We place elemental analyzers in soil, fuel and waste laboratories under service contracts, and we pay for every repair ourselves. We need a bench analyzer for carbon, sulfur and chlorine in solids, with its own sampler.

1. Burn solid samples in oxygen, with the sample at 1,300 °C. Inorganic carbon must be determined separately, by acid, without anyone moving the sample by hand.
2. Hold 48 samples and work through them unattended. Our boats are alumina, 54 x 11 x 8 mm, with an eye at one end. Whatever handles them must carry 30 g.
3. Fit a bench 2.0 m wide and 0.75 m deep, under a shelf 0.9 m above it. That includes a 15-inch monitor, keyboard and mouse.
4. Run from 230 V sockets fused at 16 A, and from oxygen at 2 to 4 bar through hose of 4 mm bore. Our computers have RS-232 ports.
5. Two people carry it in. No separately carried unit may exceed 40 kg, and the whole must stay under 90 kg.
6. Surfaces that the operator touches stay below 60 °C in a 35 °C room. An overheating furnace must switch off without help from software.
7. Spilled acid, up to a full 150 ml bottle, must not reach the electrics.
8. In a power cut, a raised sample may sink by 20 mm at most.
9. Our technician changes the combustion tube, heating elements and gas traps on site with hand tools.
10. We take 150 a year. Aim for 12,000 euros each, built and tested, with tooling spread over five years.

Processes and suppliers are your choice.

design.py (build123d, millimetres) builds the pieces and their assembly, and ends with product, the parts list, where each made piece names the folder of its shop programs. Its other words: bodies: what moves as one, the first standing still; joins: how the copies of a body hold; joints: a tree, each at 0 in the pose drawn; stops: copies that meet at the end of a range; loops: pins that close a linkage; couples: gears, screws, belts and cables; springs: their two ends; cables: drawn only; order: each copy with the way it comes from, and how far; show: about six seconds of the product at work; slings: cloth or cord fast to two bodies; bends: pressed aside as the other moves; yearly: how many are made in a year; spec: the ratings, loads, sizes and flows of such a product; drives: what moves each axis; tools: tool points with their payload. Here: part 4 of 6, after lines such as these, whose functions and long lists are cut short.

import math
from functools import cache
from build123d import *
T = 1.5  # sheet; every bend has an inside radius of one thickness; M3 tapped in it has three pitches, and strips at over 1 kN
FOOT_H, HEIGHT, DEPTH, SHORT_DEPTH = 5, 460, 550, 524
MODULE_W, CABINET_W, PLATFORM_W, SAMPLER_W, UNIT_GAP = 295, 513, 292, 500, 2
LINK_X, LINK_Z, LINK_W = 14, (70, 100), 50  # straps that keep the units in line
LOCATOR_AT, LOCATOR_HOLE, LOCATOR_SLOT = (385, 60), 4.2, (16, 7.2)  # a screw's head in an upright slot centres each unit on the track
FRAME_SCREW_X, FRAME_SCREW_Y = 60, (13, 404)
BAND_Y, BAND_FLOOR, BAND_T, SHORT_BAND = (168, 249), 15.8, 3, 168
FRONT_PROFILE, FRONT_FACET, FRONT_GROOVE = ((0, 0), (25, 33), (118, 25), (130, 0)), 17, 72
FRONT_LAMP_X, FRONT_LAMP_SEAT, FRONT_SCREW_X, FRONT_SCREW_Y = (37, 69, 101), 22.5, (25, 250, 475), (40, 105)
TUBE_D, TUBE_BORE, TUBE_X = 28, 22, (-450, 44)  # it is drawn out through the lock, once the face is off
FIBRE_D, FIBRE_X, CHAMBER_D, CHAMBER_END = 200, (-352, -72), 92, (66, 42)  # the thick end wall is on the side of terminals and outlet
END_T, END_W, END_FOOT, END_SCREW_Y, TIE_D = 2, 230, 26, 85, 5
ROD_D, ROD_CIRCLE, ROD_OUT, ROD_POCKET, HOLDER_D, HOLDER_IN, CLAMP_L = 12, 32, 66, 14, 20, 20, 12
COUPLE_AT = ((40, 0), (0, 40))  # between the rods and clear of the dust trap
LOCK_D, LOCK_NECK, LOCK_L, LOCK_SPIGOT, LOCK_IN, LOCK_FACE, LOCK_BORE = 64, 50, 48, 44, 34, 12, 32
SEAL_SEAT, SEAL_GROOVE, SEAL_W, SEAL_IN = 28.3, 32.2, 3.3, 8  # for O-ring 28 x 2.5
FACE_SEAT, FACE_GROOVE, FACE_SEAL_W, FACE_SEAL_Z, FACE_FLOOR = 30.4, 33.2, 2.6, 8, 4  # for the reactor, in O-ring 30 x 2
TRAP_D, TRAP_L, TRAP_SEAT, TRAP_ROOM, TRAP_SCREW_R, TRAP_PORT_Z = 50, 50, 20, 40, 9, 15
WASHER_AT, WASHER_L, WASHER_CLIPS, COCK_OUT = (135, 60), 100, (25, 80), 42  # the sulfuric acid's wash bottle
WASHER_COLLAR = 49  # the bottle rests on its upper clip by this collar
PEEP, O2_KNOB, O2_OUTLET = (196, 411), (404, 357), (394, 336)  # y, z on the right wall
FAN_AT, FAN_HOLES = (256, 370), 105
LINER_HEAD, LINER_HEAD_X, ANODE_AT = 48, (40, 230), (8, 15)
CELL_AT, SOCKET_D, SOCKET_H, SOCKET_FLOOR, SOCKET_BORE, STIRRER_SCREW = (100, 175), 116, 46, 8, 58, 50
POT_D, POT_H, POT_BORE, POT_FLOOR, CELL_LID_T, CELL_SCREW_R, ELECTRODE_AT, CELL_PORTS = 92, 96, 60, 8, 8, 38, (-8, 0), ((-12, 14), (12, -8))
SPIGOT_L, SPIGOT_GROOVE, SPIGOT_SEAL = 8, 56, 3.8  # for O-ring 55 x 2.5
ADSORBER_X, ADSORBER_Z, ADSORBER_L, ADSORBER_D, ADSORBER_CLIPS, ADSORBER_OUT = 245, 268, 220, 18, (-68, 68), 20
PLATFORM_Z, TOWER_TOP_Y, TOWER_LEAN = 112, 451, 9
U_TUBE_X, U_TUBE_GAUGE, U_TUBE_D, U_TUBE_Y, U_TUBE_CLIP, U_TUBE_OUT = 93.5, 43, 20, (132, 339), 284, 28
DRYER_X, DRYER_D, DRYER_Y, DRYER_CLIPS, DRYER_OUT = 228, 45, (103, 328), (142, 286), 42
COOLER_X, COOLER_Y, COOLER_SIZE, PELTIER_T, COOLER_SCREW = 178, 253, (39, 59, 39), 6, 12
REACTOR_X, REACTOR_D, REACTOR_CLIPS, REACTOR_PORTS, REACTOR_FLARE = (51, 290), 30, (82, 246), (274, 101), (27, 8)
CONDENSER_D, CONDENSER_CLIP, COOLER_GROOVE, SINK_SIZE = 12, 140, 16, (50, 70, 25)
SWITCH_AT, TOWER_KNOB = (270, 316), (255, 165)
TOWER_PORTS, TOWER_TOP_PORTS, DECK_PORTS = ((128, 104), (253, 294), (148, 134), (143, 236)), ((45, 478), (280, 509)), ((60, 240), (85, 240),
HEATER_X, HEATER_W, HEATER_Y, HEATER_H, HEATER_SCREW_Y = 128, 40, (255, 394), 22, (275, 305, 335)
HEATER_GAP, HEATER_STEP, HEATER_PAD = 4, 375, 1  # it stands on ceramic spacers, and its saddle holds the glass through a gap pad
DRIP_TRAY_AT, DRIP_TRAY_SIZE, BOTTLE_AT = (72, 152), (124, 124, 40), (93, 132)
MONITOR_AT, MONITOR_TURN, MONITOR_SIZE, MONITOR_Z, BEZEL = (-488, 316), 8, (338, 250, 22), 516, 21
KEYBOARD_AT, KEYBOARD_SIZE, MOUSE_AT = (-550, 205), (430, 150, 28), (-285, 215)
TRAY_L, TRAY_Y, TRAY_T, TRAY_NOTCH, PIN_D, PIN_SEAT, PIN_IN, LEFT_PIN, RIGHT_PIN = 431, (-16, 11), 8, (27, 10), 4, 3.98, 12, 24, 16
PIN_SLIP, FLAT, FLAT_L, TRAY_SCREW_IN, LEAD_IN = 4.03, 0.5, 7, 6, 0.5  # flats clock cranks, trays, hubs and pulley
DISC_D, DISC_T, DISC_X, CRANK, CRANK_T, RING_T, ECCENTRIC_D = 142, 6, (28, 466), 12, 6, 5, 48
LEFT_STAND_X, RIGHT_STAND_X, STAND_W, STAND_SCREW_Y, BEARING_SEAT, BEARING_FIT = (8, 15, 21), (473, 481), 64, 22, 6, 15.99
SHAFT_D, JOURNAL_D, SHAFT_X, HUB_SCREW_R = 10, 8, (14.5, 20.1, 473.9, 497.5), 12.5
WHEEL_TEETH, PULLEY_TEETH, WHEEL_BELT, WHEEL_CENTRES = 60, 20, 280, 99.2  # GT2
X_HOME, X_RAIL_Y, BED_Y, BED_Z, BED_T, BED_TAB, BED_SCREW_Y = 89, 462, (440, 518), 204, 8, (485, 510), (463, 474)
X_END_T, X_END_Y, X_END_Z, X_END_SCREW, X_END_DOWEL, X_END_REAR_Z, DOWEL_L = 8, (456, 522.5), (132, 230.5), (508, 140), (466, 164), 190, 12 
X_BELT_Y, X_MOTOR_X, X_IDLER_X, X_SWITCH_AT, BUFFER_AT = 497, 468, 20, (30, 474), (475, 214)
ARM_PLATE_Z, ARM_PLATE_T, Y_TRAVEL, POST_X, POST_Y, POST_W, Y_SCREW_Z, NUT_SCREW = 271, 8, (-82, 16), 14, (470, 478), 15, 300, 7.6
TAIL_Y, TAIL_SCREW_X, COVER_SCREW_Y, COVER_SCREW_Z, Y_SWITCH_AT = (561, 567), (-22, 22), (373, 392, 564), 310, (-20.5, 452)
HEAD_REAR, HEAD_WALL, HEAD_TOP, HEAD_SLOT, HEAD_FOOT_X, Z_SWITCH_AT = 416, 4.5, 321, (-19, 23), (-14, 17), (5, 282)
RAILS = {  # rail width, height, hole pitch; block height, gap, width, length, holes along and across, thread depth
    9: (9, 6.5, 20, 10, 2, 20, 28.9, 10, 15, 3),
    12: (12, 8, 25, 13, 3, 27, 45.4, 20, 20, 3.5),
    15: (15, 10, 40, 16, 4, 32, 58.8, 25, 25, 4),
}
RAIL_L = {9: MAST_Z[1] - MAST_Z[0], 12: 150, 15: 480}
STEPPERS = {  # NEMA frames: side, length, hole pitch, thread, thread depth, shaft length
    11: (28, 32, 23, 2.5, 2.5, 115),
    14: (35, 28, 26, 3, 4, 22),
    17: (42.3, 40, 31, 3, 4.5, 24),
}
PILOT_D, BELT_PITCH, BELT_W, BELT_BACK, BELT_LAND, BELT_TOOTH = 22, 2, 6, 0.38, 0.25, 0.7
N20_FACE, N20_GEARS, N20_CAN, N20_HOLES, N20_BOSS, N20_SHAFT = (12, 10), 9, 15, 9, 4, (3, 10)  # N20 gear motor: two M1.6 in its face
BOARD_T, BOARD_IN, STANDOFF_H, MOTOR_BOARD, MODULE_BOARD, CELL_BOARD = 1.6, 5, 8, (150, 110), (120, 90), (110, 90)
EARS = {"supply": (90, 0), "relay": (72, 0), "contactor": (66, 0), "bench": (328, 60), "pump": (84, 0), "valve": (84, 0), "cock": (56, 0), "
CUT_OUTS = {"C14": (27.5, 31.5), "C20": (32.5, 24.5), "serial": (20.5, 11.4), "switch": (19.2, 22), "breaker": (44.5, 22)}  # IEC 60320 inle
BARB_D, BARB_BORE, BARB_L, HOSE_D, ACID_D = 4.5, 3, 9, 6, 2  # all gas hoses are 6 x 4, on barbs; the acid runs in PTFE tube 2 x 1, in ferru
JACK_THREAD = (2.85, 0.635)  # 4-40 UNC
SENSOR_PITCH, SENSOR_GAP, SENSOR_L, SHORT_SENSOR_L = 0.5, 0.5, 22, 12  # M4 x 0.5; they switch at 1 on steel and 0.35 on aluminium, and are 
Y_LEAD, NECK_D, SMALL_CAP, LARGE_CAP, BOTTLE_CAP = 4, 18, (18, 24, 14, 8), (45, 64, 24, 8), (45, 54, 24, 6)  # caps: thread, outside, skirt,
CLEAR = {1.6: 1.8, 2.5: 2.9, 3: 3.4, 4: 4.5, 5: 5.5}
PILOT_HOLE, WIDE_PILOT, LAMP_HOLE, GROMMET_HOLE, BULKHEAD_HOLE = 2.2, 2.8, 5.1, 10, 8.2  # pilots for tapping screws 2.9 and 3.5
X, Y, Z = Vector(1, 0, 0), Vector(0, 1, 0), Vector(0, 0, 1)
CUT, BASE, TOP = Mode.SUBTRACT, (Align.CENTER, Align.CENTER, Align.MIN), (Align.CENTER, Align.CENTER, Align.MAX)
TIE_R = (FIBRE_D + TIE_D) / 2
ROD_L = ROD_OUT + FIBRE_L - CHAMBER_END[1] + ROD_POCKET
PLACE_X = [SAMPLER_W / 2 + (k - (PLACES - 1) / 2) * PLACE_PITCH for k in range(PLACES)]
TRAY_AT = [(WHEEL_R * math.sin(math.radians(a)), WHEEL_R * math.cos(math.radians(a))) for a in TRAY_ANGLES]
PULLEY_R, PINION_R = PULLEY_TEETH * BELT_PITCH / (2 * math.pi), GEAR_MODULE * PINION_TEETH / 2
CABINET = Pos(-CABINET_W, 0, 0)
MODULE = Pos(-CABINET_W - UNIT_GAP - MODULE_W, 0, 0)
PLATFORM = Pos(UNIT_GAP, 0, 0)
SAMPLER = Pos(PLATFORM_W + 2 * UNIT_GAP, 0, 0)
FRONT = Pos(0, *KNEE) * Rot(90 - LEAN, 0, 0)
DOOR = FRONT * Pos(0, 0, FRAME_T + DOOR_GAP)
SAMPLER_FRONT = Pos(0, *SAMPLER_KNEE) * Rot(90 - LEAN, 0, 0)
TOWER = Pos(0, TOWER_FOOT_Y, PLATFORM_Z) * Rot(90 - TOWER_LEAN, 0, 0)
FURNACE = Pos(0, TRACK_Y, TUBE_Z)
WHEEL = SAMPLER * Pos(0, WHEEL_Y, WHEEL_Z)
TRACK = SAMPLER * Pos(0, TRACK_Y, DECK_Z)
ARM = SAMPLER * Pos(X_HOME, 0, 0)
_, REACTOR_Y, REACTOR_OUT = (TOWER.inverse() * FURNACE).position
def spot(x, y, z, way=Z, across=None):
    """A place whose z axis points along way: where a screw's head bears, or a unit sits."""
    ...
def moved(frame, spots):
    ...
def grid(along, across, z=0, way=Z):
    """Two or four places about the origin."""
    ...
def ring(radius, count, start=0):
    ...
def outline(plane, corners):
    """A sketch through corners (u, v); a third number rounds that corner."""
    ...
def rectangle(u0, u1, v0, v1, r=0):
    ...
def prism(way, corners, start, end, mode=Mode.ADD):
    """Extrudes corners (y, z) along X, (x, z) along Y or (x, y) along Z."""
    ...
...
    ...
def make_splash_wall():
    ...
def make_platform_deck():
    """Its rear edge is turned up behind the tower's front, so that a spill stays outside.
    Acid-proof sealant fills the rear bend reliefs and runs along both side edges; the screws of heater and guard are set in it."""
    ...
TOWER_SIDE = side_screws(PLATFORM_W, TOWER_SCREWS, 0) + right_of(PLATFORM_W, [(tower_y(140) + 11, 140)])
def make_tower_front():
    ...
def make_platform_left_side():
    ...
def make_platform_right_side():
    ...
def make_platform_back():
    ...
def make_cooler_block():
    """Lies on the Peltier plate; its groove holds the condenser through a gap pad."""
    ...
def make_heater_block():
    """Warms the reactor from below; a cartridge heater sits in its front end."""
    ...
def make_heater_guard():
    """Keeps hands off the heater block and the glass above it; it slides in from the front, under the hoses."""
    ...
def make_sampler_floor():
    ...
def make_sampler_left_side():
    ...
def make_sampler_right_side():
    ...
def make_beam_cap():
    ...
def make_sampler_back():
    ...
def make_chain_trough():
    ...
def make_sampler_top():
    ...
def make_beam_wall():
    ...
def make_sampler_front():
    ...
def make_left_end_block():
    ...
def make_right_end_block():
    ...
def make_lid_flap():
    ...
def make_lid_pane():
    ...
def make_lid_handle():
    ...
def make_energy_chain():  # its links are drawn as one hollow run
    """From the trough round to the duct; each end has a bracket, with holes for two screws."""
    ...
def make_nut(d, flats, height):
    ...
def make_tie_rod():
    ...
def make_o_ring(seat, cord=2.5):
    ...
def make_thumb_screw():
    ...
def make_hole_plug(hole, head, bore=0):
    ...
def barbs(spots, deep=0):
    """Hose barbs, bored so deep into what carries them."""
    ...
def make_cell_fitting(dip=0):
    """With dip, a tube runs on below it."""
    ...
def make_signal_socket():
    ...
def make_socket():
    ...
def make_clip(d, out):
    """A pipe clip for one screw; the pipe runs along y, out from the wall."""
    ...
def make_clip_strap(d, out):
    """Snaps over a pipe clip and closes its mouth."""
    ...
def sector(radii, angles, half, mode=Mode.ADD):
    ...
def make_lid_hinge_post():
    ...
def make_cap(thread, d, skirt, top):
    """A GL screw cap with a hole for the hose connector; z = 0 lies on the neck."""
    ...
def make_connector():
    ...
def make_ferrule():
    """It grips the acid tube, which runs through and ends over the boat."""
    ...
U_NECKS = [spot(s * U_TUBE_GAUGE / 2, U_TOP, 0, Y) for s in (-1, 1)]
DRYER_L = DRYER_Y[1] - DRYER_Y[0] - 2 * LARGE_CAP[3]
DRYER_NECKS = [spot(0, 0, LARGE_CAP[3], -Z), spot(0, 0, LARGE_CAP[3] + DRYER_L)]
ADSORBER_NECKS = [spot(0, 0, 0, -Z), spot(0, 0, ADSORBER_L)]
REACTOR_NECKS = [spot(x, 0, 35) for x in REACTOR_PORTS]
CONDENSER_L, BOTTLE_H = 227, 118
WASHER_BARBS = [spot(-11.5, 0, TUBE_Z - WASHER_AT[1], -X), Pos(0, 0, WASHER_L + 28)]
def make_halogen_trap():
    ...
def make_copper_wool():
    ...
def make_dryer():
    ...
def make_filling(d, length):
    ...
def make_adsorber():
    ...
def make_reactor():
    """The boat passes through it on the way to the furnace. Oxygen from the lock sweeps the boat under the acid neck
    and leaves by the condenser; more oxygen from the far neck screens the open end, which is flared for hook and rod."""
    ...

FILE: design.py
def make_wash_bottle():  # its head and dip tube are drawn in one with it
    r, inlet, seat = DRYER_D / 2, WASHER_BARBS[0].position.Z, WASHER_CLIPS[1] + 6
    with BuildPart() as bottle:
        turned([(0, 0), (r, 0, 4), (r, seat), (WASHER_COLLAR / 2, seat, 0.5), (WASHER_COLLAR / 2, WASHER_L - 8, 6), (12, WASHER_L + 4), (12, WASHER_L + 28, 3), (0, WASHER_L + 28)])
        turned([(0, 2), (r - 2, 2, 2), (r - 2, WASHER_L - 9, 4), (10, WASHER_L + 3), (10, WASHER_L + 26), (0, WASHER_L + 26)], CUT)
        bosses([Pos(-7.5, 0, 8)], 7, inlet - 4)
        bosses([Pos(-7.5, 0, 8)], 4, inlet - 6, CUT)
        barbs(WASHER_BARBS, 4)
    return bottle.part


def gap_pad(d, t, length, angle):
    """Round a glass tube along z, about -y."""
    with BuildPart() as pad:
        sector((d / 2, d / 2 + t), (-90 - angle / 2, angle / 2 - 90), length / 2)
    return pad.part


def make_heater_pad():
    return gap_pad(REACTOR_D, HEATER_PAD, HEATER_W, 56)


def make_cooler_pad():
    return gap_pad(CONDENSER_D, (COOLER_GROOVE - CONDENSER_D) / 2, COOLER_SIZE[1], 170)


def make_bottle():
    with BuildPart() as bottle:
        turned([(0, 0), (28, 0, 5), (28, 70, 12), (18, 84, 4), (18, 90), (22.5, 92), (22.5, BOTTLE_H), (16, BOTTLE_H), (16, 83, 4), (26, 69, 10), (26, 3, 4), (0, 3)])
    return bottle.part


def make_drip_tray():
    w, d, h = DRIP_TRAY_SIZE
    with BuildPart() as tray:
        for wall, mode in ((0, Mode.ADD), (T, CUT)):
            loft([outline(Plane.XY.offset(z), rectangle(inset - w / 2, w / 2 - inset, inset - d / 2, d / 2 - inset, 10 - wall)) for z, inset in ((wall, 4 + wall), (h, wall))], mode=mode)
    return tray.part




def ear_plate(kind, width):
    along, across = EARS[kind]
    prism(Z, rectangle(-along / 2 - 5, along / 2 + 5, -width / 2, width / 2, 3), 0, 2)
    holes(grid(along, across, 2), CLEAR[3], 2)


@cache
def make_supply():
    with BuildPart() as supply:
        ear_plate("supply", 52)
        prism(Z, rectangle(-38, 38, -26, 26, 3), 2, 30)
        for x in (-30, 30):  # covered terminals
            box(x - 6, x + 6, -16, 16, 30, 38)
    return supply.part


def make_relay():
    with BuildPart() as relay:
        ear_plate("relay", 45)
        prism(Z, rectangle(-30, 30, -22.5, 22.5, 2), 2, 23)
        bosses(grid(44, 25.4, 23), 9, 4)
    return relay.part


def make_contactor():
    with BuildPart() as contactor:
        ear_plate("contactor", 14)
        box(-27, 27, -22, 22, 0, 42)
        box(-27, 27, -12, 12, 42, 56)
    return contactor.part


def make_limiter():
    with BuildPart() as limiter:
        ear_plate("relay", 45)
        prism(Z, rectangle(-30, 30, -22.5, 22.5, 2), 2, 45)
    return limiter.part


BENCH_BARBS, PUMP_BARBS = [spot(150, 12, 40, X), spot(-131, -28, 36, -Y)], [Pos(-19, y, 44) for y in (10, -10)]  # inlet, outlet
VALVE_BARBS, FLOW_BARBS = [spot(35, -10, 14, X), spot(35, 10, 14, X), spot(28, 20, 14, Y)], [spot(s * 24, 0, 18, X * s) for s in (-1, 1)]
COCK_BARBS = [spot(0, 0, -3, -Z), spot(0, 15, COCK_OUT, Y), spot(15, 0, COCK_OUT, X)]
SOURCE_BARBS = [spot(way.X * 12, way.Y * 12, 16, way) for way in (-X, X, -Y)]
FILTER_BARBS, DAMPER_BARBS = [spot(s * 25, 0, 16, X * s) for s in (-1, 1)], [spot(20, 0, 50, X), Pos(0, 0, 70)]


def make_infrared_bench():
    """Source, chopper, a cell each for carbon and sulfur, and the receivers, on two feet."""
    along, across = EARS["bench"]
    with BuildPart() as bench:
        for side in (-1, 1):
            box(side * (along / 2 - 8), side * (along / 2 + 6), -36, 36, 0, 2)
            box(side * (along / 2 - 8), side * (along / 2 + 6), -22, 22, 2, 12)
        box(6 - along / 2, along / 2 - 6, -28, 28, 8, 12)
        box(-150, -112, -28, 28, 12, 52)
        bosses([spot(-112, 0, 38, X)], 52, 14)
        bosses([spot(-98, y, 36, X) for y in (-13, 13)], 20, 200)
        box(102, 150, -28, 28, 12, 56)
        holes(grid(along, across, 2), CLEAR[3], 2)
        barbs(BENCH_BARBS)
    return bench.part


@cache
def make_pump(acid=False):
    with BuildPart() as pump:
        ear_plate("pump", 30)
        prism(Z, rectangle(-35, -3, -20, 20, 4), 2, 44)
        bosses([spot(-3, 0, 17, X)], 30, 38)
        if acid:
            bosses(PUMP_BARBS, 7, BARB_L)
            bosses(PUMP_BARBS, ACID_D, BARB_L, CUT)
        else:
            barbs(PUMP_BARBS)
    return pump.part


def make_valve_block():
    with BuildPart() as valves:
        ear_plate("valve", 40)
        box(-35, 35, -20, 20, 2, 24)
        bosses([Pos(x, 0, 24) for x in (-24, -4)], 17, 28)
        bosses([Pos(20, 0, 24)], 26, 40)
        barbs(VALVE_BARBS)
    return valves.part


def make_flow_sensor():
    with BuildPart() as sensor:
        ear_plate("flow", 24)
        prism(Z, rectangle(-24, 24, -12, 12, 2), 2, 30)
        barbs(FLOW_BARBS)
    return sensor.part


def make_cock():
    """In its heating jacket; the furnace's gas comes in from behind."""
    with BuildPart() as cock:
        ear_plate("cock", 30)
        prism(Z, rectangle(-15, 15, -15, 15, 3), 2, COCK_OUT + 10)
        Cylinder(5, 3, align=TOP)
        barbs(COCK_BARBS)
        bosses([Pos(0, 0, COCK_OUT + 10)], 8, 6)
        prism(Z, rectangle(-18, 5, -4, 4, 3), COCK_OUT + 16, COCK_OUT + 22)
    return cock.part


def make_source_valve():
    with BuildPart() as valve:
        ear_plate("cock", 24)
        box(-12, 12, -12, 12, 2, 24)
        barbs(SOURCE_BARBS)
        bosses([Pos(0, 0, 24)], 22, 30)
    return valve.part


def make_heat_sink():
    """Behind the tower's front, with its fan; z points away from the sheet."""
    w, h, t = SINK_SIZE
    with BuildPart() as sink:
        Box(w, h, t, align=BASE)
        for k in range(-4, 5):
            box(5 * k - 1.7, 5 * k + 1.7, -h, h, 7, t, CUT)
        prism(Z, rectangle(-w / 2, w / 2, -w / 2, w / 2, 4), t, t + 10)
        bosses([Pos(0, 0, t)], w - 3, 10, CUT)
        bosses([Pos(0, 0, t)], 24, 9)
        holes(grid(2 * COOLER_SCREW, 0, 0, -Z), 3, 6)
    return sink.part


def make_cut_out():
    with BuildPart() as thermostat:
        ear_plate("cut-out", 12)
        Cylinder(8, 13, align=BASE)
        Cylinder(2, 18, align=BASE)
    return thermostat.part


def make_canister(d, length, ports):
    """A filter or damper on an M3 stud."""
    with BuildPart() as canister:
        turned([(0, -6), (1.5, -6), (1.5, 0), (d / 2, 0), (d / 2, length, 4), (0, length)])
        bosses([p * Pos(0, 0, -1) for p in ports], 8, 1)
        barbs(ports)
    return canister.part


@cache
def make_damper():
    return make_canister(40, 70, DAMPER_BARBS)


def make_fan():
    with BuildPart() as fan:
        prism(Z, rectangle(-60, 60, -60, 60, 6), 0, 25)
        bosses([Pos()], 115.6, 25, CUT)
        bosses([Pos()], 42, 23)
        box(-59, 59, -2, 2, 0, 3)
        box(-2, 2, -59, 59, 0, 3)
        with Locations(*[Rot(0, 0, 360 * k / 7) * Pos(36, 0, 14) * Rot(35, 0, 0) for k in range(7)]):
            Box(38, 24, 1.2)
        bosses(grid(FAN_HOLES, FAN_HOLES), 4, 25, CUT)
    return fan.part


@cache
def make_inlet(kind):
    w, h = (size / 2 - 0.25 for size in CUT_OUTS[kind])
    with BuildPart() as inlet:
        ear_plate(kind, 2 * h + 4)
        prism(Z, rectangle(-w, w, -h, h, 2), -24, 0)
        prism(Z, [(-12, -8), (12, -8), (12, 3), (7, 8), (-7, 8), (-12, 3)] if kind == "C14" else rectangle(-14.5, 14.5, -10.5, 10.5, 3), -15, 2, CUT)
        for x, y in ((-7, -2), (7, -2), (0, 2)):
            box(x - 1, x + 1, y - 2, y + 2, -15, -2)
    return inlet.part


@cache
def make_serial_socket():
    """D-sub shell E; its flange lies behind the panel and has a nut for each jack post."""
    nuts = grid(*EARS["serial"], -T)
    with BuildPart() as socket:
        prism(Z, rectangle(-15.4, 15.4, -6.25, 6.25, 1), -T - 1, -T)
        prism(Z, [(-7.2, -3.95, 2), (7.2, -3.95, 2), (8.6, 3.95, 2), (-8.6, 3.95, 2)], -T, 6 - T)
        prism(Z, rectangle(-9.65, 9.65, -5.4, 5.4, 2), -10, -T - 1)
        bosses([s * Pos(0, 0, -4) for s in nuts], 5, 4)
        holes(nuts, JACK_THREAD[0], 4)
    return socket.part


@cache
def make_lamp():
    with BuildPart() as lamp:
        turned([(0, 0), (2.9, 0), (2.9, 1), (2.5, 1), (2.5, 8.6, 2.4), (0, 8.6)])
        for x in (-1.27, 1.27):
            box(x - 0.25, x + 0.25, -0.25, 0.25, -4, 0)
    return lamp.part


@cache
def make_switch_housing(kind, depth):
    w, h = (size / 2 - 0.1 for size in CUT_OUTS[kind])
    with BuildPart() as housing:
        box(-w - 1, w + 1, -h - 1.1, h + 1.1, 0, 2)
        box(-w, w, -h, h, -depth, 0)
        for side in (-1, 1):
            prism(Y, [(side * w, -T), (side * (w + 0.5), -T - 0.3), (side * w, -6)], -4, 4)
        box(2 - w, w - 2, -9, 9, -3, 2, CUT)
    return housing.part


@cache
def make_switch_rocker(kind):
    w = CUT_OUTS[kind][0] / 2 - 2.2
    with BuildPart() as rocker:
        prism(Y, [(-w, -3), (w, -3), (w, 2.5), (0, 3), (-w, 5)], -8.9, 8.9)
    return rocker.part


def make_stirrer():
    with BuildPart() as stirrer:
        prism(Z, rectangle(-57, 57, -35, 35, 5), -T - 2, -T)
        box(-35, 35, -35, 35, -50, -T - 2)
        for k in range(8):
            box(8 * k - 30, 8 * k - 26, -35, 35, -50, -28, CUT)
        bosses([Pos(0, 0, -T)], 56, SOCKET_FLOOR + T - 0.2)
        holes(STIRRER_SCREWS, CLEAR[3], 2)
    return stirrer.part


def make_electrode():
    with BuildPart() as electrode:
        turned([(0, -88), (3.2, -88, 2), (3.2, -16), (4, -16), (4, 0), (6, 0), (6, 14), (3, 16), (3, 36), (0, 36)])
    return electrode.part


def make_anode():
    with BuildPart() as anode:
        turned([(0, -88), (2, -88), (2, -12), (3, -12), (3, 0), (5, 0), (5, 9), (2.5, 11), (2.5, 20), (0, 20)])
    return anode.part


def make_peltier_plate():
    w, h, _ = COOLER_SIZE
    with BuildPart() as plate:
        Box(w, h, PELTIER_T, align=BASE)
        holes(COOLER_SCREWS, CLEAR[3], 60)
    return plate.part


def make_cartridge_heater():
    with BuildPart() as heater:
        turned([(0, -48), (3.98, -48), (3.98, 0), (7, 0), (8, 30, 1), (4, 36), (0, 36)])
    return heater.part


@cache
def make_home_switch(length=SENSOR_L):
    with BuildPart() as switch:
        Cylinder(2, length, align=TOP)
    return switch.part


# ======================================================================== bought: drives


def make_rail(size):
    w, h = RAILS[size][:2]
    with BuildPart() as rail:
        Box(RAIL_L[size], w, h, align=BASE)
        for side in (-1, 1):
            box(-RAIL_L[size], RAIL_L[size], side * (w / 2 - 0.8), side * w, 0.55 * h, 0.8 * h, CUT)
        if size == 9:
            holes(rail_holes(size, h), 3.5, h)
            holes(rail_holes(size, h), 6, h - 3)
        else:
            holes(rail_holes(size, 0, -Z), 3, 5)
    return rail.part


def make_rail_block(size):
    w, h, _, top, gap, width, length, _, _, depth = RAILS[size]
    with BuildPart() as block:
        box(-length / 2, length / 2, -width / 2, width / 2, gap, top)
        box(-length, length, -w / 2 - 0.05, w / 2 + 0.05, 0, h + 0.05, CUT)
        for side in (-1, 1):
            box(-length / 2, length / 2, side * (w / 2 - 0.75), side * (w / 2 + 0.05), 0.55 * h + 0.05, 0.8 * h - 0.05)
        holes(block_screws(size, 0), 3, depth)
    return block.part


@cache
def make_stepper(size):
    side, length, _, thread, depth, _ = STEPPERS[size]
    with BuildPart() as motor:
        Box(side, side, length, align=TOP)
        chamfer(motor.edges().filter_by(Axis.Z), side / 14)
        bosses([Pos()], PILOT_D, 2)
        holes([Pos(0, 0, 2)], 5.1, length - 2)
        holes(motor_screws(size, 0), thread, depth)
    return motor.part


@cache
def make_stepper_shaft(size):
    _, length, _, _, _, out = STEPPERS[size]
    with BuildPart() as shaft:
        turned([(0, 4.1 - length), (2.5, 4.1 - length), (2.5, out - 0.4), (2.1, out), (0, out)])
    return shaft.part


@cache
def make_outer_ring():
    with BuildPart() as part:
        turned([(5.5, 0), (7.7, 0), (8, 0.3), (8, 4.7), (7.7, 5), (5.5, 5)])
    return part.part


def make_lead_nut():
    with BuildPart() as nut:
        with BuildSketch():
            SlotOverall(21.5, 11, rotation=90)
        extrude(amount=3)
        Cylinder(4.5, 8, align=TOP)
        holes([Pos(0, 0, 3)], 5.1, 11)
        holes([Pos(0, s * NUT_SCREW, 3) for s in (-1, 1)], 2.5, 3)
    return nut.part


def make_gear_motor():
    (w, h), back = N20_FACE, -N20_GEARS - N20_CAN
    with BuildPart() as motor:
        Cylinder(w / 2, -back, align=TOP)
        box(-w, w, -h / 2, h / 2, back, 0, Mode.INTERSECT)
        Box(w, h, N20_GEARS, align=TOP)
        bosses([Pos()], N20_BOSS, 0.8)
        bosses([spot(0, 0, back, -Z)], 5, 1.2)
        holes([Pos(0, 0, 0.8)], N20_SHAFT[0] + 0.1, 5.8)
        holes(grid(N20_HOLES, 0), 1.6, 2.1)
    return motor.part


def make_gear_motor_shaft():
    d, length = N20_SHAFT
    with BuildPart() as shaft:
        turned([(0, -4.9), (d / 2, -4.9), (d / 2, length), (0, length)])
        box(d / 2 - FLAT, d, -d, d, 1, length, CUT)
    return shaft.part


def toothed_rim(teeth, z):
    r = teeth * BELT_PITCH / (2 * math.pi)
    turned([(0, z), (r + 1.7, z), (r + 1.7, z + 1), (r - BELT_LAND, z + 1), (r - BELT_LAND, z + 8), (r + 1.7, z + 8), (r + 1.7, z + 9), (0, z + 9)])
    bosses([Pos(x, y, z + 1) for x, y in ring(r - BELT_LAND - 0.15, teeth)], 1.2, 7, CUT)


@cache
def make_pulley(teeth, bore, hub):
    with BuildPart() as pulley:
        Cylinder(hub / 2, 7, align=BASE)
        toothed_rim(teeth, 7)
        bosses([Pos()], bore, 16, CUT)
        bosses([spot(0, 0, 3.5, Y)], 3, hub, CUT)
    return pulley.part


def make_idler():
    with BuildPart() as idler:
        toothed_rim(PULLEY_TEETH, 7.5)
        bosses([Pos()], 5.1, 17, CUT)
    return idler.part


def make_idler_axle():
    with BuildPart() as axle:
        turned([(0, -7), (2.5, -7), (2.5, 0), (4, 0), (4, 7.4), (2.5, 7.4), (2.5, 16.6), (4.5, 16.6), (4.5, 19.5), (0, 19.5)])
        hexagon(3, 17.5, 19.5, CUT)
    return axle.part


def make_belt(teeth, centres):
    """Round a small pulley at the origin and one of so many teeth at x = centres; the teeth are drawn on the free runs."""
    radii = (PULLEY_R, teeth * BELT_PITCH / (2 * math.pi))
    a = math.asin((radii[0] - radii[1]) / centres)
    at = lambda s, h, side: ((radii[0] + h) * math.sin(a) + s * math.cos(a), side * ((radii[0] + h) * math.cos(a) - s * math.sin(a)))
    run, tooth = centres * math.cos(a), ((-0.68, 0), (-0.3, BELT_TOOTH), (0.3, BELT_TOOTH), (0.68, 0))
    inside = [(k * BELT_PITCH + u, -BELT_LAND - h) for k in range(3, int(run / BELT_PITCH) - 3) for u, h in tooth]
    with BuildPart() as belt:
        with BuildSketch():
            for h, between, mode in ((BELT_BACK, [], Mode.ADD), (-BELT_LAND, inside, CUT)):
                with BuildLine():
                    for side in (-1, 1):
                        Polyline(*[at(*p, side) for p in [(0, h), *between, (run, h)]])
                    ThreePointArc(at(0, h, 1), (-radii[0] - h, 0), at(0, h, -1))
                    ThreePointArc(at(run, h, 1), (centres + radii[1] + h, 0), at(run, h, -1))
                make_face(mode=mode)
        extrude(amount=BELT_W / 2, both=True)
    return belt.part


@cache
def make_flange_hub():
    with BuildPart() as hub:
        turned([(SHAFT_D / 2, 0), (16, 0), (16, 3), (8, 3), (8, 13), (SHAFT_D / 2, 13)])
        holes(HUB_SCREWS, CLEAR[3], 3)
        bosses([spot(0, 0, 8, Y)], 3, 8, CUT)
    return hub.part


# ======================================================================== bought: the computer


def make_monitor():
    w, h, t = MONITOR_SIZE
    with BuildPart() as monitor:
        prism(Y, rectangle(-w / 2, w / 2, 0, h, 4), 0, t)
        fillet(monitor.faces().sort_by(Axis.Y)[0].edges(), 3)
        extrude(outline(Plane.XZ.offset(-t), rectangle(25 - w / 2, w / 2 - 25, 25, h - 25, 20)), 22, Y, taper=35)
        box(BEZEL - w / 2, w / 2 - BEZEL, 0, 2, BEZEL, h - BEZEL, CUT)
        box(BEZEL - 5 - w / 2, w / 2 - BEZEL + 5, 2, 4.5, BEZEL - 5, h - BEZEL + 5, CUT)
    return monitor.part


def make_screen():
    w, h, _ = MONITOR_SIZE
    with BuildPart() as screen:
        box(BEZEL - 3 - w / 2, w / 2 - BEZEL + 3, 2, 4, BEZEL - 3, h - BEZEL + 3)
    return screen.part


def make_monitor_stand():
    low, back = HEIGHT - MONITOR_Z, MONITOR_SIZE[2] + 22
    with BuildPart() as stand:
        with BuildSketch(Plane.XY.offset(low)):
            with Locations((0, 50)):
                Ellipse(125, 75)
        extrude(amount=14)
        fillet(stand.edges().group_by(Axis.Z)[-1], 9)
        prism(X, [(back - 22, low + 14), (back + 30, low + 14), (back + 18, 100, 8), (back, 100), (back, 0, 10)], -48, 48)
    return stand.part


def make_keyboard():
    w, d, h = KEYBOARD_SIZE
    slope = Pos(0, 0, h - 7) * Rot(math.degrees(math.atan2(14, d)), 0, 0)
    with BuildPart() as keyboard:
        prism(X, [(-d / 2, 0), (d / 2, 0), (d / 2, h, 5), (-d / 2, h - 14, 5)], -w / 2, w / 2)
        with Locations(slope):
            with GridLocations(19, 19, 21, 6):
                Box(16, 16, 10)
    return keyboard.part


def make_mouse():
    with BuildPart() as mouse:
        with BuildSketch():
            Ellipse(31, 56)
        extrude(amount=34)
        prism(X, [(-60, 0), (60, 0), (60, 14), (-15, 40, 70), (-60, 12)], -35, 35, Mode.INTERSECT)
    return mouse.part


# ======================================================================== places in the whole machine

UNITS = {"module": MODULE, "left": CABINET, "right": CABINET}
DOORS_AT = {door: unit * DOOR for door, unit in UNITS.items()}
ON_TOWER, ON_AXIS = PLATFORM * TOWER, PLATFORM * FURNACE
FIBRE = FURNACE * spot(sum(FIBRE_X) / 2, 0, 0, X)
ROD_ENDS = [FURNACE * END_PLATES[1] * spot(0, y, z, X, Vector(0, y, z)) for y, z in ring(ROD_CIRCLE, 4, 45)]
LOCATORS = right_of(0, [LOCATOR_AT]) + moved(SAMPLER, left_of([LOCATOR_AT], 0))
LOCATOR_NUTS = [p * spot(0, 0, -T, -Z) for p in LOCATORS]
TIE_NUTS = [FURNACE * p * spot(END_T, y, z, X) for p in END_PLATES for y, z in ring(TIE_R, 4, 45)]
COUPLES = [FURNACE * END_PLATES[1] * spot(END_T, -y, z, X) for y, z in COUPLE_AT]
TRAP = FURNACE * spot(TRAP_END, 0, 0, X)
FITTINGS = [FURNACE * LOCK * LOCK_PORT, TRAP * TRAP_PORT]  # their threads are sealed with PTFE tape
CELL_FITTINGS = [MODULE * CELL_LID * Pos(*p, CELL_LID_T) for p in CELL_PORTS]
ANODE, ELECTRODE = (MODULE * CELL_LID * Pos(*p, CELL_LID_T) for p in (ANODE_AT, ELECTRODE_AT))
BULKHEADS = [*right_of(0, [O2_OUTLET]), CABINET * GAS_INLET]
UNIONS = moved(CABINET, [EXHAUST, *CABINET_UNIONS]) + moved(MODULE, [CELL_UNION, MODULE_EXHAUST, MODULE_UNION]) + moved(PLATFORM, PLATFORM_UNIONS)
NEEDLE_VALVES = [*right_of(0, [O2_KNOB]), ON_TOWER * Pos(*TOWER_KNOB)]
SOCKETS, SIGNAL_SOCKETS = moved(MODULE, LINER_SOCKETS_AT), [CABINET * CABINET_LINK, MODULE * MODULE_LINK, MODULE * CELL_SIGNAL]
PANEL_PARTS = {"Bulkhead fitting": BULKHEADS, "Sample gas union": UNIONS, "Electrode socket": SOCKETS, "Signal socket": SIGNAL_SOCKETS}
PANEL_NUTS = NEEDLE_VALVES + [p * spot(0, 0, -T, -Z) for places in PANEL_PARTS.values() for p in places]
PORTS = {
    "partition": moved(CABINET, PARTITION_PORTS),
    "liner": moved(MODULE, LINER_PORTS_AT + [SHELF_PORT]),
    "tower": [ON_TOWER * Pos(*p) for p in TOWER_PORTS] + [PLATFORM * Pos(*p, HEIGHT) for p in TOWER_TOP_PORTS],
    "deck": [PLATFORM * Pos(*p, PLATFORM_Z) for p in DECK_PORTS],
    "splash": moved(PLATFORM, SPLASH_PORTS_AT),
    "sampler": [SAMPLER * SAMPLER_FRONT * Pos(FRONT_LAMP_X[1], FRONT_GROOVE)],
}
WIDE_PORTS = [SAMPLER * SAMPLER_PORT, ARM * ARM_PORT]
PLUGS = moved(MODULE, LINER_PLUGS_AT + [SHELF_PLUG])
BOARDS = [CABINET * CABINET_BOARD, MODULE * MODULE_BOARD_AT, PLATFORM * PLATFORM_BOARD, SAMPLER * MOTOR_BOARD_AT]
BOARD_SIZES = [MODULE_BOARD, CELL_BOARD, MODULE_BOARD, MOTOR_BOARD]
SUPPLIES = [CABINET * CABINET_SUPPLY, PLATFORM * PLATFORM_SUPPLY, SAMPLER * SAMPLER_SUPPLY]
INLETS = [CABINET * CABINET_INLET, PLATFORM * PLATFORM_INLET, SAMPLER * SAMPLER_INLET]
SERIALS = [CABINET * CABINET_SERIAL, PLATFORM * PLATFORM_SERIAL, SAMPLER * SAMPLER_SERIAL]
JACK_POSTS = ears(SERIALS, "serial", 0)
EARTHS = moved(CABINET, CABINET_EARTHS) + moved(PLATFORM, PLATFORM_EARTHS) + moved(SAMPLER, SAMPLER_EARTHS)
PUMPS = [CABINET * CABINET_PUMP, MODULE * MODULE_PUMP, PLATFORM * ACID_PUMP]
SWITCHES = [ON_TOWER * Pos(*SWITCH_AT), SAMPLER * SAMPLER_SWITCH]
FEET = [unit * s for unit, w in ((CABINET, CABINET_W), (MODULE, MODULE_W), (PLATFORM, PLATFORM_W), (SAMPLER, SAMPLER_W)) for s in feet(w)]
HINGES = [DOORS_AT[door] * h for door in DOORS for h in hinges(door)]
STRIKES = [DOORS_AT[door] * striker(door) for door in DOORS]
LAMPS = [DOORS_AT[door] * door_lamp(door) for door in ("module", "left")] + moved(SAMPLER * SAMPLER_FRONT, FRONT_LAMPS)
ADSORBER_AT = MODULE * ADSORBER * spot(0, -ADSORBER_L / 2, ADSORBER_OUT, Y)
NECKS = moved(ADSORBER_AT, ADSORBER_NECKS) + moved(ON_TOWER * U_TUBE, U_NECKS) + moved(ON_AXIS, REACTOR_NECKS)
WIDE_NECKS = moved(ON_TOWER * DRYER, DRYER_NECKS)
HEATER_SPACERS = [PLATFORM * HEATER * s * Pos(0, 0, -HEATER_H - HEATER_GAP) for s in HEATER_SCREWS]
HEAT_SINK = ON_TOWER * COOLER * spot(0, 0, -T, -Z)
CONNECTORS = [n * Pos(0, 0, SMALL_CAP[3]) for n in NECKS + WIDE_NECKS]
BOTTLE = PLATFORM * Pos(*BOTTLE_AT, PLATFORM_Z + T)
MONITOR = Pos(*MONITOR_AT, MONITOR_Z) * Rot(0, 0, MONITOR_TURN)
TRAYS_AT = [WHEEL * Pos(SAMPLER_W / 2, y, z) for y, z in TRAY_AT]
BOATS = [tray * Pos(x - SAMPLER_W / 2, 0, 0) for tray in TRAYS_AT for x in PLACE_X][1:] + [TRACK * Pos(PLACE_X[0], 0, 0)]  # the first is on the hook
CRANKS = [WHEEL * spot(CRANK_X, y, z, X) for y, z in TRAY_AT]
BEARINGS = [WHEEL * spot(LEFT_STAND_X[2] - BEARING_SEAT, 0, 0, X), WHEEL * spot(RIGHT_STAND_X[0] + BEARING_SEAT, 0, 0, -X)]
MOTORS = [SAMPLER * X_MOTOR, WHEEL * WHEEL_MOTOR]
PULLEYS = [m * Pos(0, 0, 8.5) for m in MOTORS]
WHEEL_PULLEY, IDLER = PULLEYS[1] * Pos(0, WHEEL_CENTRES, 0), SAMPLER * Pos(X_IDLER_X, X_BELT_Y, BED_Z)
HOME_SWITCHES = [SAMPLER * X_SWITCH, ARM * Y_SWITCH, ARM * Z_SWITCH, WHEEL * WHEEL_SWITCH, SAMPLER * BOAT_SENSOR]
SWITCH_GRIPS = (X_SWITCH.position.Z - BED_Z + BED_T, ARM_PLATE_TOP - Y_SWITCH.position.Z, HEAD_REAR - Z_SWITCH.position.Y, RIGHT_STAND_X[1] - WHEEL_SWITCH.position.X, T)
SWITCH_NUTS = [p * spot(0, 0, -grip, -Z) for p, grip in zip(HOME_SWITCHES, SWITCH_GRIPS)]
SWITCH_NUTS[2] = HOME_SWITCHES[2] * Pos(0, 0, HEAD_WALL - SWITCH_GRIPS[2])  # before the head's wall, where a spanner reaches it from below

BUFFERS = [SAMPLER * spot(x, *BUFFER_AT, way) for x, way in ((T + X_END_T, -X), (SAMPLER_W - T - X_END_T, X))]
DOWELS = [ARM * SADDLE_DOWEL, *[SAMPLER * s * spot(0, 0, 0, -Z) for s in SIDE_DOWELS]]
NUT = ARM * spot(POST_X, POST_Y[1], Y_SCREW_Z, Y)


def on_board(k):
    return moved(BOARDS[k], board_holes(BOARD_SIZES[k], STANDOFF_H + BOARD_T))


def on_back(k):
    return ears([INLETS[k]], "C14" if k else "C20")


SHEET, BONDING, PLASTIC = "ISO7380 M3x6", "EARTHING M3x6", "TAPPING 2.9x9.5"  # an earthing screw's toothed head cuts through the paint
FLAG = "FLAG M3x6"  # a countersunk screw of plain steel, whose head an inductive switch sees
SHEET_A2 = "A2 M3x6"  # the sheet screw in stainless steel
# All screws of the axes and the arm go in with thread lock; only the set screws are named so
SCREWS = {  # what they hold: their size, and where their heads bear
    "cabinet sides": (BONDING, moved(CABINET, side_screws(CABINET_W, LOW_SIDE + HIGH_SIDE))),
    "cabinet back": (BONDING, moved(CABINET, back_screws(CABINET_W, DEPTH))),
    "cabinet top": (BONDING, moved(CABINET, PARTITION_HEAD)),
    "partition feet": (SHEET, moved(CABINET, PARTITION_FEET)),
    **{f"earth {k + 1}": ("ISO7380 M4x8", [p * spot(0, 0, -1 - T, -Z)]) for k, p in enumerate(EARTHS)},
    "cabinet sockets": (SHEET, on_back(0)),
    "fan": ("ISO7380 M4x8", moved(CABINET, FAN_SCREWS)),
    "furnace feet": (SHEET_A2, moved(CABINET, FURNACE_FEET)),
    "trap feet": ("ISO7380 M3x8", moved(FURNACE, TRAP_FEET)),
    "dust trap": ("ISO7380 M3x10", moved(FURNACE, TRAP_SCREWS)),
    "lock": ("ISO7380 M3x5", moved(FURNACE * LOCK, LOCK_SCREWS)),
    "lock face": ("ISO10642 M3x16", moved(FURNACE * LOCK, FACE_SCREWS)),
    "gas units": (SHEET, moved(CABINET, ears([BENCH], "bench") + ears([VALVE], "valve") + ears([COCK], "cock") + ears([FLOW_SENSOR], "flow") + [c * Pos(0, 0, 2) for c in WASHER_CLIPS_AT]) + ears(PUMPS[:1], "pump")),
    "power units": (SHEET, moved(CABINET, ears([RELAY, LIMITER], "relay") + ears([CONTACTOR], "contactor") + SHIELD_SCREWS + ears([CUT_OUT], "cut-out")) + ears(SUPPLIES[:1], "supply") + on_board(0)),
    "cabinet frame foot": (PLASTIC, moved(CABINET * FRONT, frame_screws(CABINET_W, FRAME_SCREW_Y[:1]))),
    "cabinet frame head": (PLASTIC, moved(CABINET * FRONT, frame_screws(CABINET_W, FRAME_SCREW_Y[1:]))),
    "module frame foot": (PLASTIC, moved(MODULE * FRONT, frame_screws(MODULE_W, FRAME_SCREW_Y[:1]))),
    "module frame head": (PLASTIC, moved(MODULE * FRONT, frame_screws(MODULE_W, FRAME_SCREW_Y[1:]))),
    **{f"{door} hinges": (PLASTIC, moved(DOORS_AT[door], hinge_screws(door))) for door in DOORS},
    **{f"{door} leaves": (PLASTIC, moved(DOORS_AT[door], leaf_screws(door))) for door in DOORS},
    "cabinet locator": ("ISO4762 M4x6", LOCATORS[:1]),
    "sampler locator": ("ISO4762 M4x6", LOCATORS[1:]),
    "liner head": (SHEET, moved(MODULE, LINER_HEAD_SCREWS)),
    "module sides": (SHEET, moved(MODULE, side_screws(MODULE_W, LOW_SIDE + HIGH_SIDE))),
    "module back": (SHEET, moved(MODULE, back_screws(MODULE_W, DEPTH))),
    "liner feet": (SHEET, moved(MODULE, LINER_FEET)),
    "module pump": (SHEET, ears(PUMPS[1:2], "pump")),
    "liner": (SHEET, moved(MODULE, SHELF_SCREWS + [c * Pos(0, 0, 2) for c in ADSORBER_CLIPS_AT]) + on_board(1)),
    "stirrer": (PLASTIC, moved(MODULE * CELL, STIRRER_SCREWS)),
    "platform sides": (BONDING, moved(PLATFORM, side_screws(PLATFORM_W, PLATFORM_LOW + PLATFORM_DECK_SCREWS) + TOWER_SIDE)),
    "platform back": (BONDING, moved(PLATFORM, back_screws(PLATFORM_W, SHORT_DEPTH))),
    "platform sockets": (SHEET, on_back(1)),
    "platform floor": (SHEET, ears(PUMPS[2:], "pump") + moved(PLATFORM, ears([SOURCE_VALVE], "cock") + SPLASH_FEET) + on_board(2)),
    "platform supply": (SHEET, ears(SUPPLIES[1:2], "supply")),
    "tower clips": (SHEET, [ON_TOWER * c * Pos(0, 0, 2) for c in (*U_CLIPS, *DRYER_CLIPS_AT, *REACTOR_CLIPS_AT, CONDENSER_CLIP_AT)]),
    "cooler": ("ISO4762 M3x50", moved(ON_TOWER * COOLER, COOLER_SCREWS)),
    "heater": ("ISO4762 M3x30", moved(PLATFORM * HEATER, HEATER_SCREWS)),
    "cartridge": ("ISO4026 M3x8", [PLATFORM * HEATER * HEATER_LOCK]),
    "heater guard": (SHEET, moved(PLATFORM, GUARD_SCREWS)),
    "straps": (SHEET, moved(MODULE, link_screws(MODULE_W - LINK_X, DEPTH)) + moved(CABINET, link_screws(LINK_X, DEPTH) + CORNER_SCREWS) + moved(PLATFORM, link_screws(LINK_X, SHORT_DEPTH) + link_screws(PLATFORM_W - LINK_X, SHORT_DEPTH)) + moved(SAMPLER, link_screws(LINK_X, SHORT_DEPTH))),
    "sampler sides": (BONDING, moved(SAMPLER, SAMPLER_SIDE)),
    "beam caps": (BONDING, moved(SAMPLER, CAP_SIDE)),
    "trough": (SHEET, moved(SAMPLER, TROUGH_SCREWS)),
    "chain foot": (SHEET, moved(SAMPLER, CHAIN_FEET)),
    "chain head": ("ISO7380 M3x5", moved(ARM, CHAIN_HEAD)),
    "sampler back": (BONDING, moved(SAMPLER, SAMPLER_BACK)),
    "sampler sockets": (SHEET, on_back(2)),
    "sampler floor": (SHEET, ears(SUPPLIES[2:], "supply") + on_board(3)),
    "sampler top": (BONDING, moved(SAMPLER, TOP_SCREWS)),
    "sampler front": ("TAPPING 3.5x13", moved(SAMPLER * SAMPLER_FRONT, FRONT_SCREWS)),
    "end blocks": (PLASTIC, moved(SAMPLER, BLOCK_SCREWS)),
    "block ties": ("ISO10642 M3x40", moved(SAMPLER, BLOCK_TIES)),
    "lid posts": ("ISO4762 M4x35", moved(SAMPLER, LID_POST_SCREWS)),
    "lid leaves": ("ISO10642 M3x12", moved(SAMPLER, LID_LEAF_SCREWS)),
    "lid handle": (PLASTIC, moved(SAMPLER * SKIRT, HANDLE_SCREWS)),
    "deck": ("ISO10642 M3x6", moved(SAMPLER, DECK_SCREWS)),
    "hook rails": ("ISO10642 M3x6", moved(TRACK, STRIP_SCREWS)),
    "boat guides": ("ISO10642 M3x8", moved(TRACK, GUIDE_SCREWS)),
    "hook cover": ("ISO4762 M3x20", moved(TRACK, BRIDGE_SCREWS)),
    "stands": ("ISO7380 M3x8", moved(WHEEL, STAND_SCREWS)),
    "wheel motor": ("ISO7380 M3x12", moved(MOTORS[1], motor_screws(17, RIGHT_STAND_X[1] - RIGHT_STAND_X[0]))),
    "left hub": (PLASTIC, moved(WHEEL * HUBS[0], HUB_SCREWS)),
    "right hub": (PLASTIC, moved(WHEEL * HUBS[1], HUB_SCREWS)),
    "hubs": ("ISO4026 M3x3", [WHEEL * h * spot(0, SHAFT_D / 2 - FLAT + 3, 8, Y) for h in HUBS]),
    **{f"tray {k + 1}": ("ISO4026 M3x3", [tray * TRAY_SCREW]) for k, tray in enumerate(TRAYS_AT)},
    "index": (FLAG, [WHEEL * spot(DISC_X[1] + DISC_T, WHEEL_SWITCH.position.Y, WHEEL_SWITCH.position.Z, X)]),
    "cranks": ("ISO4026 M3x4", [c * spot(0, PIN_D / 2 - FLAT + 4, CRANK_T / 2, Y) for c in CRANKS]),
    "wheel pulley": ("ISO4026 M3x6", [WHEEL_PULLEY * spot(0, JOURNAL_D / 2 - FLAT + 6, 3.5, Y)]),
    "x pulley": ("ISO4026 M3x5", [PULLEYS[0] * spot(0, 7.5, 3.5, Y)]),
    "motor pulley": ("ISO4026 M3x5", [PULLEYS[1] * spot(0, 7.5, 3.5, Y)]),
    "x rail": ("ISO4762 M3x12", moved(SAMPLER, X_RAIL_SCREWS)),
    "x motor": ("ISO7380 M3x12", moved(MOTORS[0], motor_screws(17, BED_T))),
    "x ends": ("ISO10642 M3x16", moved(SAMPLER, BED_SCREWS)),
    "x carriage": ("ISO4762 M3x8", moved(ARM, RISER_SCREWS)),
    "belt clamp": ("ISO7380 M3x8", moved(ARM, BELT_SCREWS)),
    "saddle": ("ISO10642 M3x16", moved(ARM, SADDLE_FEET)),
    "nut post": ("ISO10642 M3x12", moved(ARM, POST_SCREWS)),
    "y block": ("ISO10642 M3x8", moved(ARM, Y_BLOCK_SCREWS)),
    "lead nut": ("ISO4762 M2.5x12", moved(ARM, NUT_SCREWS)),
    "duct": (SHEET, moved(ARM, DUCT_SCREWS)),
    "y rail": ("ISO4762 M3x12", moved(ARM, Y_RAIL_SCREWS[:-1])),
    "y motor": ("ISO4762 M2.5x8", moved(ARM * Y_MOTOR, motor_screws(11, TAIL_Y[1] - TAIL_Y[0]))),
    "tail plate": ("ISO7380 M3x12", moved(ARM, TAIL_SCREWS)),
    "head": ("ISO7380 M3x10", moved(ARM, HEAD_FEET)),
    "z motor": ("ISO7380 M3x8", moved(ARM * Z_MOTOR, motor_screws(14, HEAD_WALL))),
    "z block": ("ISO10642 M3x12", moved(ARM, Z_BLOCK_SCREWS)),
    "grip motor": ("ISO4762 M1.6x3", moved(ARM, GRIP_MOTOR_SCREWS)),
    "motor bracket": ("ISO7380 M3x12", moved(ARM, MOUNT_SCREWS)),
    "head plate": ("ISO4762 M3x8", moved(ARM, HEAD_SCREWS)),
    "arm cover": (SHEET, moved(ARM, COVER_SCREWS)),
    "pinion": ("ISO4026 M3x3", [ARM * PINION * PINION_SCREW]),
    "rack": ("ISO4762 M3x6", moved(ARM, RACK_SCREWS)),
    "lift foot": ("ISO4762 M3x8", moved(ARM, LIFT_FOOT_SCREWS)),
    "lift stop": ("ISO7380 M3x8", [ARM * STOP_SCREW]),
    "z flag": (FLAG, [ARM * Z_FLAG]),
    "blade": (SHEET_A2, moved(ARM, BLADE_TOP)),
    "cradle": ("ISO7380 M3x5", moved(ARM, BLADE_LOW)),
    "rocker": ("ISO4026 M2.5x3", [ARM * ROCKER_SCREW]),
    "fingers": ("ISO7380 M3x5", moved(ARM, FINGER_SCREWS)),
}
SCREW_NAMES = {"ISO7380": "Button screw", "EARTHING": "Earthing screw", "FLAG": "Flag screw", "A2": "Stainless screw", "ISO4762": "Cap screw", "ISO10642": "Countersunk screw", "ISO4026": "Set screw", "TAPPING": "Tapping screw"}


def screw_name(size):
    kind, sizes = size.split()
    return f"{SCREW_NAMES[kind]} {sizes}" + ", thread lock" * (kind == "ISO4026")


def screws_of(size):
    return [s for kind, spots in SCREWS.values() if kind == size for s in spots]


if __name__ == "__main__":
    assembly = Compound(
        children=[
            CABINET * make_cabinet_floor(),  # Cabinet floor-1
            CABINET * make_cabinet_top(),  # Cabinet top-1
            CABINET * make_cabinet_back(),  # Cabinet back-1
            *[unit * make_left_panel() for unit in (CABINET, MODULE)],  # Left panel
            Pos() * make_lock_panel(),  # Lock panel-1
            CABINET * FRONT * make_cabinet_frame(),  # Cabinet frame-1
            DOORS_AT["left"] * make_left_door(),  # Left door-1
            DOORS_AT["right"] * make_right_door(),  # Right door-1
            DOORS_AT["left"] * Pos(0, 0, BAND_FLOOR) * make_left_grip_plate(),  # Left grip plate-1
            DOORS_AT["right"] * Pos(0, 0, BAND_FLOOR) * make_right_door_plate(),  # Right door plate-1
            CABINET * make_partition(),  # Partition-1
            CABINET * make_heat_shield(),  # Heat shield-1
            *[FURNACE * p * make_furnace_end() for p in END_PLATES],  # Furnace end
            FIBRE * Rot(0, 0, -90) * make_furnace_shell(),  # Furnace shell-1
            FIBRE * make_insulation(),  # Insulation-1
            FURNACE * spot(TUBE_X[0], 0, 0, X) * make_combustion_tube(),  # Combustion tube-1
            *[p * Pos(0, 0, ROD_OUT - ROD_L) * make_heating_rod() for p in ROD_ENDS],  # Heating rod
            *[p * make_rod_holder() for p in ROD_ENDS],  # Rod holder
            *[p * Pos(0, 0, ROD_OUT - CLAMP_L - 2) * make_rod_clamp() for p in ROD_ENDS],  # Rod clamp
            *[p * Pos(0, 0, 10 - END_T) * make_tie_rod() for p in TIE_NUTS[:4]],  # Tie rod
            *[p * make_nut(5, 8, 4.7) for p in TIE_NUTS],  # Tie nut
            *[p * make_nut(4, 7, 3.2) for p in LOCATOR_NUTS],  # Locator nut
            *[p * make_thermocouple() for p in COUPLES],  # Thermocouple
            FURNACE * LOCK * make_gas_lock(),  # Gas lock-1
            FURNACE * LOCK * Pos(0, 0, LOCK_L) * make_lock_face(),  # Lock face-1
            FURNACE * LOCK * Pos(0, 0, LOCK_L + FACE_SEAL_Z) * make_o_ring(REACTOR_D, 2),  # Reactor seal-1
            TRAP * make_dust_trap(),  # Dust trap-1
            FURNACE * Pos(TRAP_END, 0, 0) * make_trap_bracket(),  # Trap bracket-1
            *[FURNACE * spot(x, 0, 0, X) * make_o_ring(TUBE_D) for x in (SEAL_IN - LOCK_IN, TRAP_END + TRAP_L - SEAL_IN)],  # Tube seal
            CABINET * BENCH * make_infrared_bench(),  # Infrared bench-1
            CABINET * VALVE * make_valve_block(),  # Valve block-1
            CABINET * COCK * make_cock(),  # Selector cock-1
            CABINET * CUT_OUT * make_cut_out(),  # Thermal cut-out-1
            CABINET * BREAKER * make_switch_housing("breaker", 38),  # Circuit breaker-1
            CABINET * BREAKER * make_switch_rocker("breaker"),  # Breaker rocker-1
            CABINET * FILTER_AT * make_canister(50, 30, FILTER_BARBS),  # Particle filter-1
            CABINET * WASHER * make_wash_bottle(),  # Wash bottle-1
            CABINET * FLOW_SENSOR * make_flow_sensor(),  # Flow sensor-1
            CABINET * LIMITER * make_limiter(),  # Temperature limiter-1
            *[CABINET * p * make_damper() for p in DAMPERS_AT],  # Damper
            CABINET * RELAY * make_relay(),  # Heater relay-1
            CABINET * CONTACTOR * make_contactor(),  # Contactor-1
            CABINET * FAN * make_fan(),  # Fan-1
            right_of(0, [PEEP])[0] * make_hole_plug(16, 22, 10),  # Snap bushing-1
            MODULE * make_module_floor(),  # Module floor-1
            MODULE * make_module_top(),  # Module top-1
            MODULE * make_module_back(),  # Module back-1
            MODULE * Pos(MODULE_W, 0, 0) * make_module_right_panel(),  # Module right panel-1
            MODULE * FRONT * make_module_frame(),  # Module frame-1
            DOORS_AT["module"] * make_module_door(),  # Module door-1
            DOORS_AT["module"] * Pos(0, 0, BAND_FLOOR) * make_module_grip_plate(),  # Module grip plate-1
            MODULE * make_liner(),  # Liner-1
            MODULE * make_shelf(),  # Shelf-1
            MODULE * CELL * make_stirrer(),  # Stirrer-1
            MODULE * CELL * make_cell_socket(),  # Cell socket-1
            MODULE * CELL * Pos(0, 0, SOCKET_FLOOR) * make_cell_pot(),  # Cell pot-1
            MODULE * CELL_LID * make_cell_lid(),  # Cell lid-1
            MODULE * CELL_LID * Pos(0, 0, -SPIGOT_SEAL) * make_o_ring(SPIGOT_GROOVE),  # Cell seal-1
            CELL_FITTINGS[0] * make_cell_fitting(POT_H - POT_FLOOR - 12),  # Dip tube-1
            CELL_FITTINGS[1] * make_cell_fitting(),  # Cell fitting-1
            *[MODULE * CELL_LID * p * make_thumb_screw() for p in CELL_SCREWS],  # Thumb screw
            ELECTRODE * make_electrode(),  # Electrode-1
            ANODE * make_anode(),  # Anode-1
            ADSORBER_AT * make_adsorber(),  # Adsorber-1
            ADSORBER_AT * make_filling(ADSORBER_D - 3, ADSORBER_L),  # Charcoal-1
            *[MODULE * p * make_clip(ADSORBER_D, ADSORBER_OUT) for p in ADSORBER_CLIPS_AT],  # Adsorber clip
            *[p * make_socket() for p in SOCKETS],  # Electrode socket
            *[p * make_signal_socket() for p in SIGNAL_SOCKETS],  # Signal socket
            *[p * make_hole_plug(GROMMET_HOLE, 13) for p in PLUGS],  # Hole plug
            PLATFORM * make_platform_floor(),  # Platform floor-1
            PLATFORM * make_platform_deck(),  # Platform deck-1
            PLATFORM * make_splash_wall(),  # Splash wall-1
            PLATFORM * make_tower_front(),  # Tower front-1
            PLATFORM * make_platform_left_side(),  # Platform left side-1
            PLATFORM * make_platform_right_side(),  # Platform right side-1
            PLATFORM * make_platform_back(),  # Platform back-1
            ON_AXIS * make_reactor(),  # Reactor-1
            *[ON_TOWER * p * make_clip(REACTOR_D, REACTOR_OUT) for p in REACTOR_CLIPS_AT],  # Reactor clip
            ON_TOWER * COOLER * make_peltier_plate(),  # Peltier plate-1
            ON_TOWER * COOLER * make_cooler_block(),  # Cooler block-1
            ON_TOWER * COOLER * spot(0, 0, REACTOR_OUT, Y) * make_cooler_pad(),  # Cooler pad-1
            HEAT_SINK * make_heat_sink(),  # Heat sink-1
            ON_TOWER * CONDENSER_CLIP_AT * make_clip(CONDENSER_D, REACTOR_OUT),  # Condenser clip-1
            ON_AXIS * spot(HEATER_X, 0, 0, X) * make_heater_pad(),  # Heater pad-1
            *[p * pipe(8, CLEAR[3], HEATER_GAP) for p in HEATER_SPACERS],  # Heater spacer
            PLATFORM * HEATER * make_heater_block(),  # Heater block-1
            PLATFORM * HEATER * spot(0, HEATER_Y[0], HEATER_H / 2, -Y) * make_cartridge_heater(),  # Cartridge heater-1
            PLATFORM * make_heater_guard(),  # Heater guard-1
            ON_TOWER * U_TUBE * make_halogen_trap(),  # Halogen trap-1
            ON_TOWER * U_TUBE * make_copper_wool(),  # Copper wool-1
            *[ON_TOWER * p * make_clip(U_TUBE_D, U_TUBE_OUT) for p in U_CLIPS],  # Trap clip

            ON_TOWER * DRYER * Pos(0, 0, LARGE_CAP[3]) * make_dryer(),  # Dryer-1
            ON_TOWER * DRYER * Pos(0, 0, LARGE_CAP[3]) * make_filling(DRYER_D - 4, DRYER_L),  # Desiccant-1
            *[p * make_clip(DRYER_D, DRYER_OUT) for p in moved(ON_TOWER, DRYER_CLIPS_AT) + moved(CABINET, WASHER_CLIPS_AT)],  # Dryer clip
            *[ON_TOWER * p * make_clip_strap(U_TUBE_D, U_TUBE_OUT) for p in U_CLIPS],  # Trap clip strap
            *[ON_TOWER * p * make_clip_strap(DRYER_D, DRYER_OUT) for p in DRYER_CLIPS_AT],  # Dryer clip strap
            *[p * make_cap(*SMALL_CAP) for p in NECKS[:5]],  # Small cap
            NECKS[5] * make_cap(*SMALL_CAP),  # Acid cap-1
            CONNECTORS[5] * make_ferrule(),  # Acid cap ferrule-1
            *[p * make_cap(*LARGE_CAP) for p in WIDE_NECKS],  # Large cap
            *[p * make_connector() for p in CONNECTORS[:5]],  # Small cap connector
            *[p * make_connector() for p in CONNECTORS[6:]],  # Large cap connector
            *[p * make_switch_housing("switch", 12.5) for p in SWITCHES],  # Mains switch
            *[p * make_switch_rocker("switch") for p in SWITCHES],  # Switch rocker
            PLATFORM * SOURCE_VALVE * make_source_valve(),  # Source valve-1
            PLATFORM * Pos(*DRIP_TRAY_AT, PLATFORM_Z) * make_drip_tray(),  # Drip tray-1
            BOTTLE * make_bottle(),  # Acid bottle-1
            BOTTLE * Pos(0, 0, BOTTLE_H) * make_cap(*BOTTLE_CAP),  # Bottle cap-1
            *[Pos(x, y, 0) * make_link_strap() for x, y in ((-CABINET_W - UNIT_GAP / 2, DEPTH), (PLATFORM_W + 1.5 * UNIT_GAP, SHORT_DEPTH))],  # Link strap
            Pos() * make_corner_strap(),  # Corner strap-1
            SAMPLER * make_sampler_floor(),  # Sampler floor-1
            SAMPLER * make_sampler_left_side(),  # Sampler left side-1
            SAMPLER * make_sampler_right_side(),  # Sampler right side-1
            SAMPLER * make_sampler_back(),  # Sampler back-1
            *[SAMPLER * Pos(x, 0, 0) * make_beam_cap() for x in (0, SAMPLER_W - T)],  # Beam cap
            SAMPLER * make_chain_trough(),  # Chain trough-1
            SAMPLER * make_energy_chain(),  # Energy chain-1
            SAMPLER * make_sampler_top(),  # Sampler top-1
            SAMPLER * make_beam_wall(),  # Beam wall-1
            SAMPLER * SAMPLER_FRONT * make_sampler_front(),  # Sampler front-1
            SAMPLER * make_left_end_block(),  # Left end block-1
            SAMPLER * make_right_end_block(),  # Right end block-1
            SAMPLER * make_lid_pane(),  # Lid pane-1
            SAMPLER * make_lid_flap(),  # Lid flap-1
            SAMPLER * SKIRT * make_lid_handle(),  # Lid handle-1
            *[SAMPLER * p * make_lid_hinge_post() for p in LID_HINGES],  # Lid hinge post
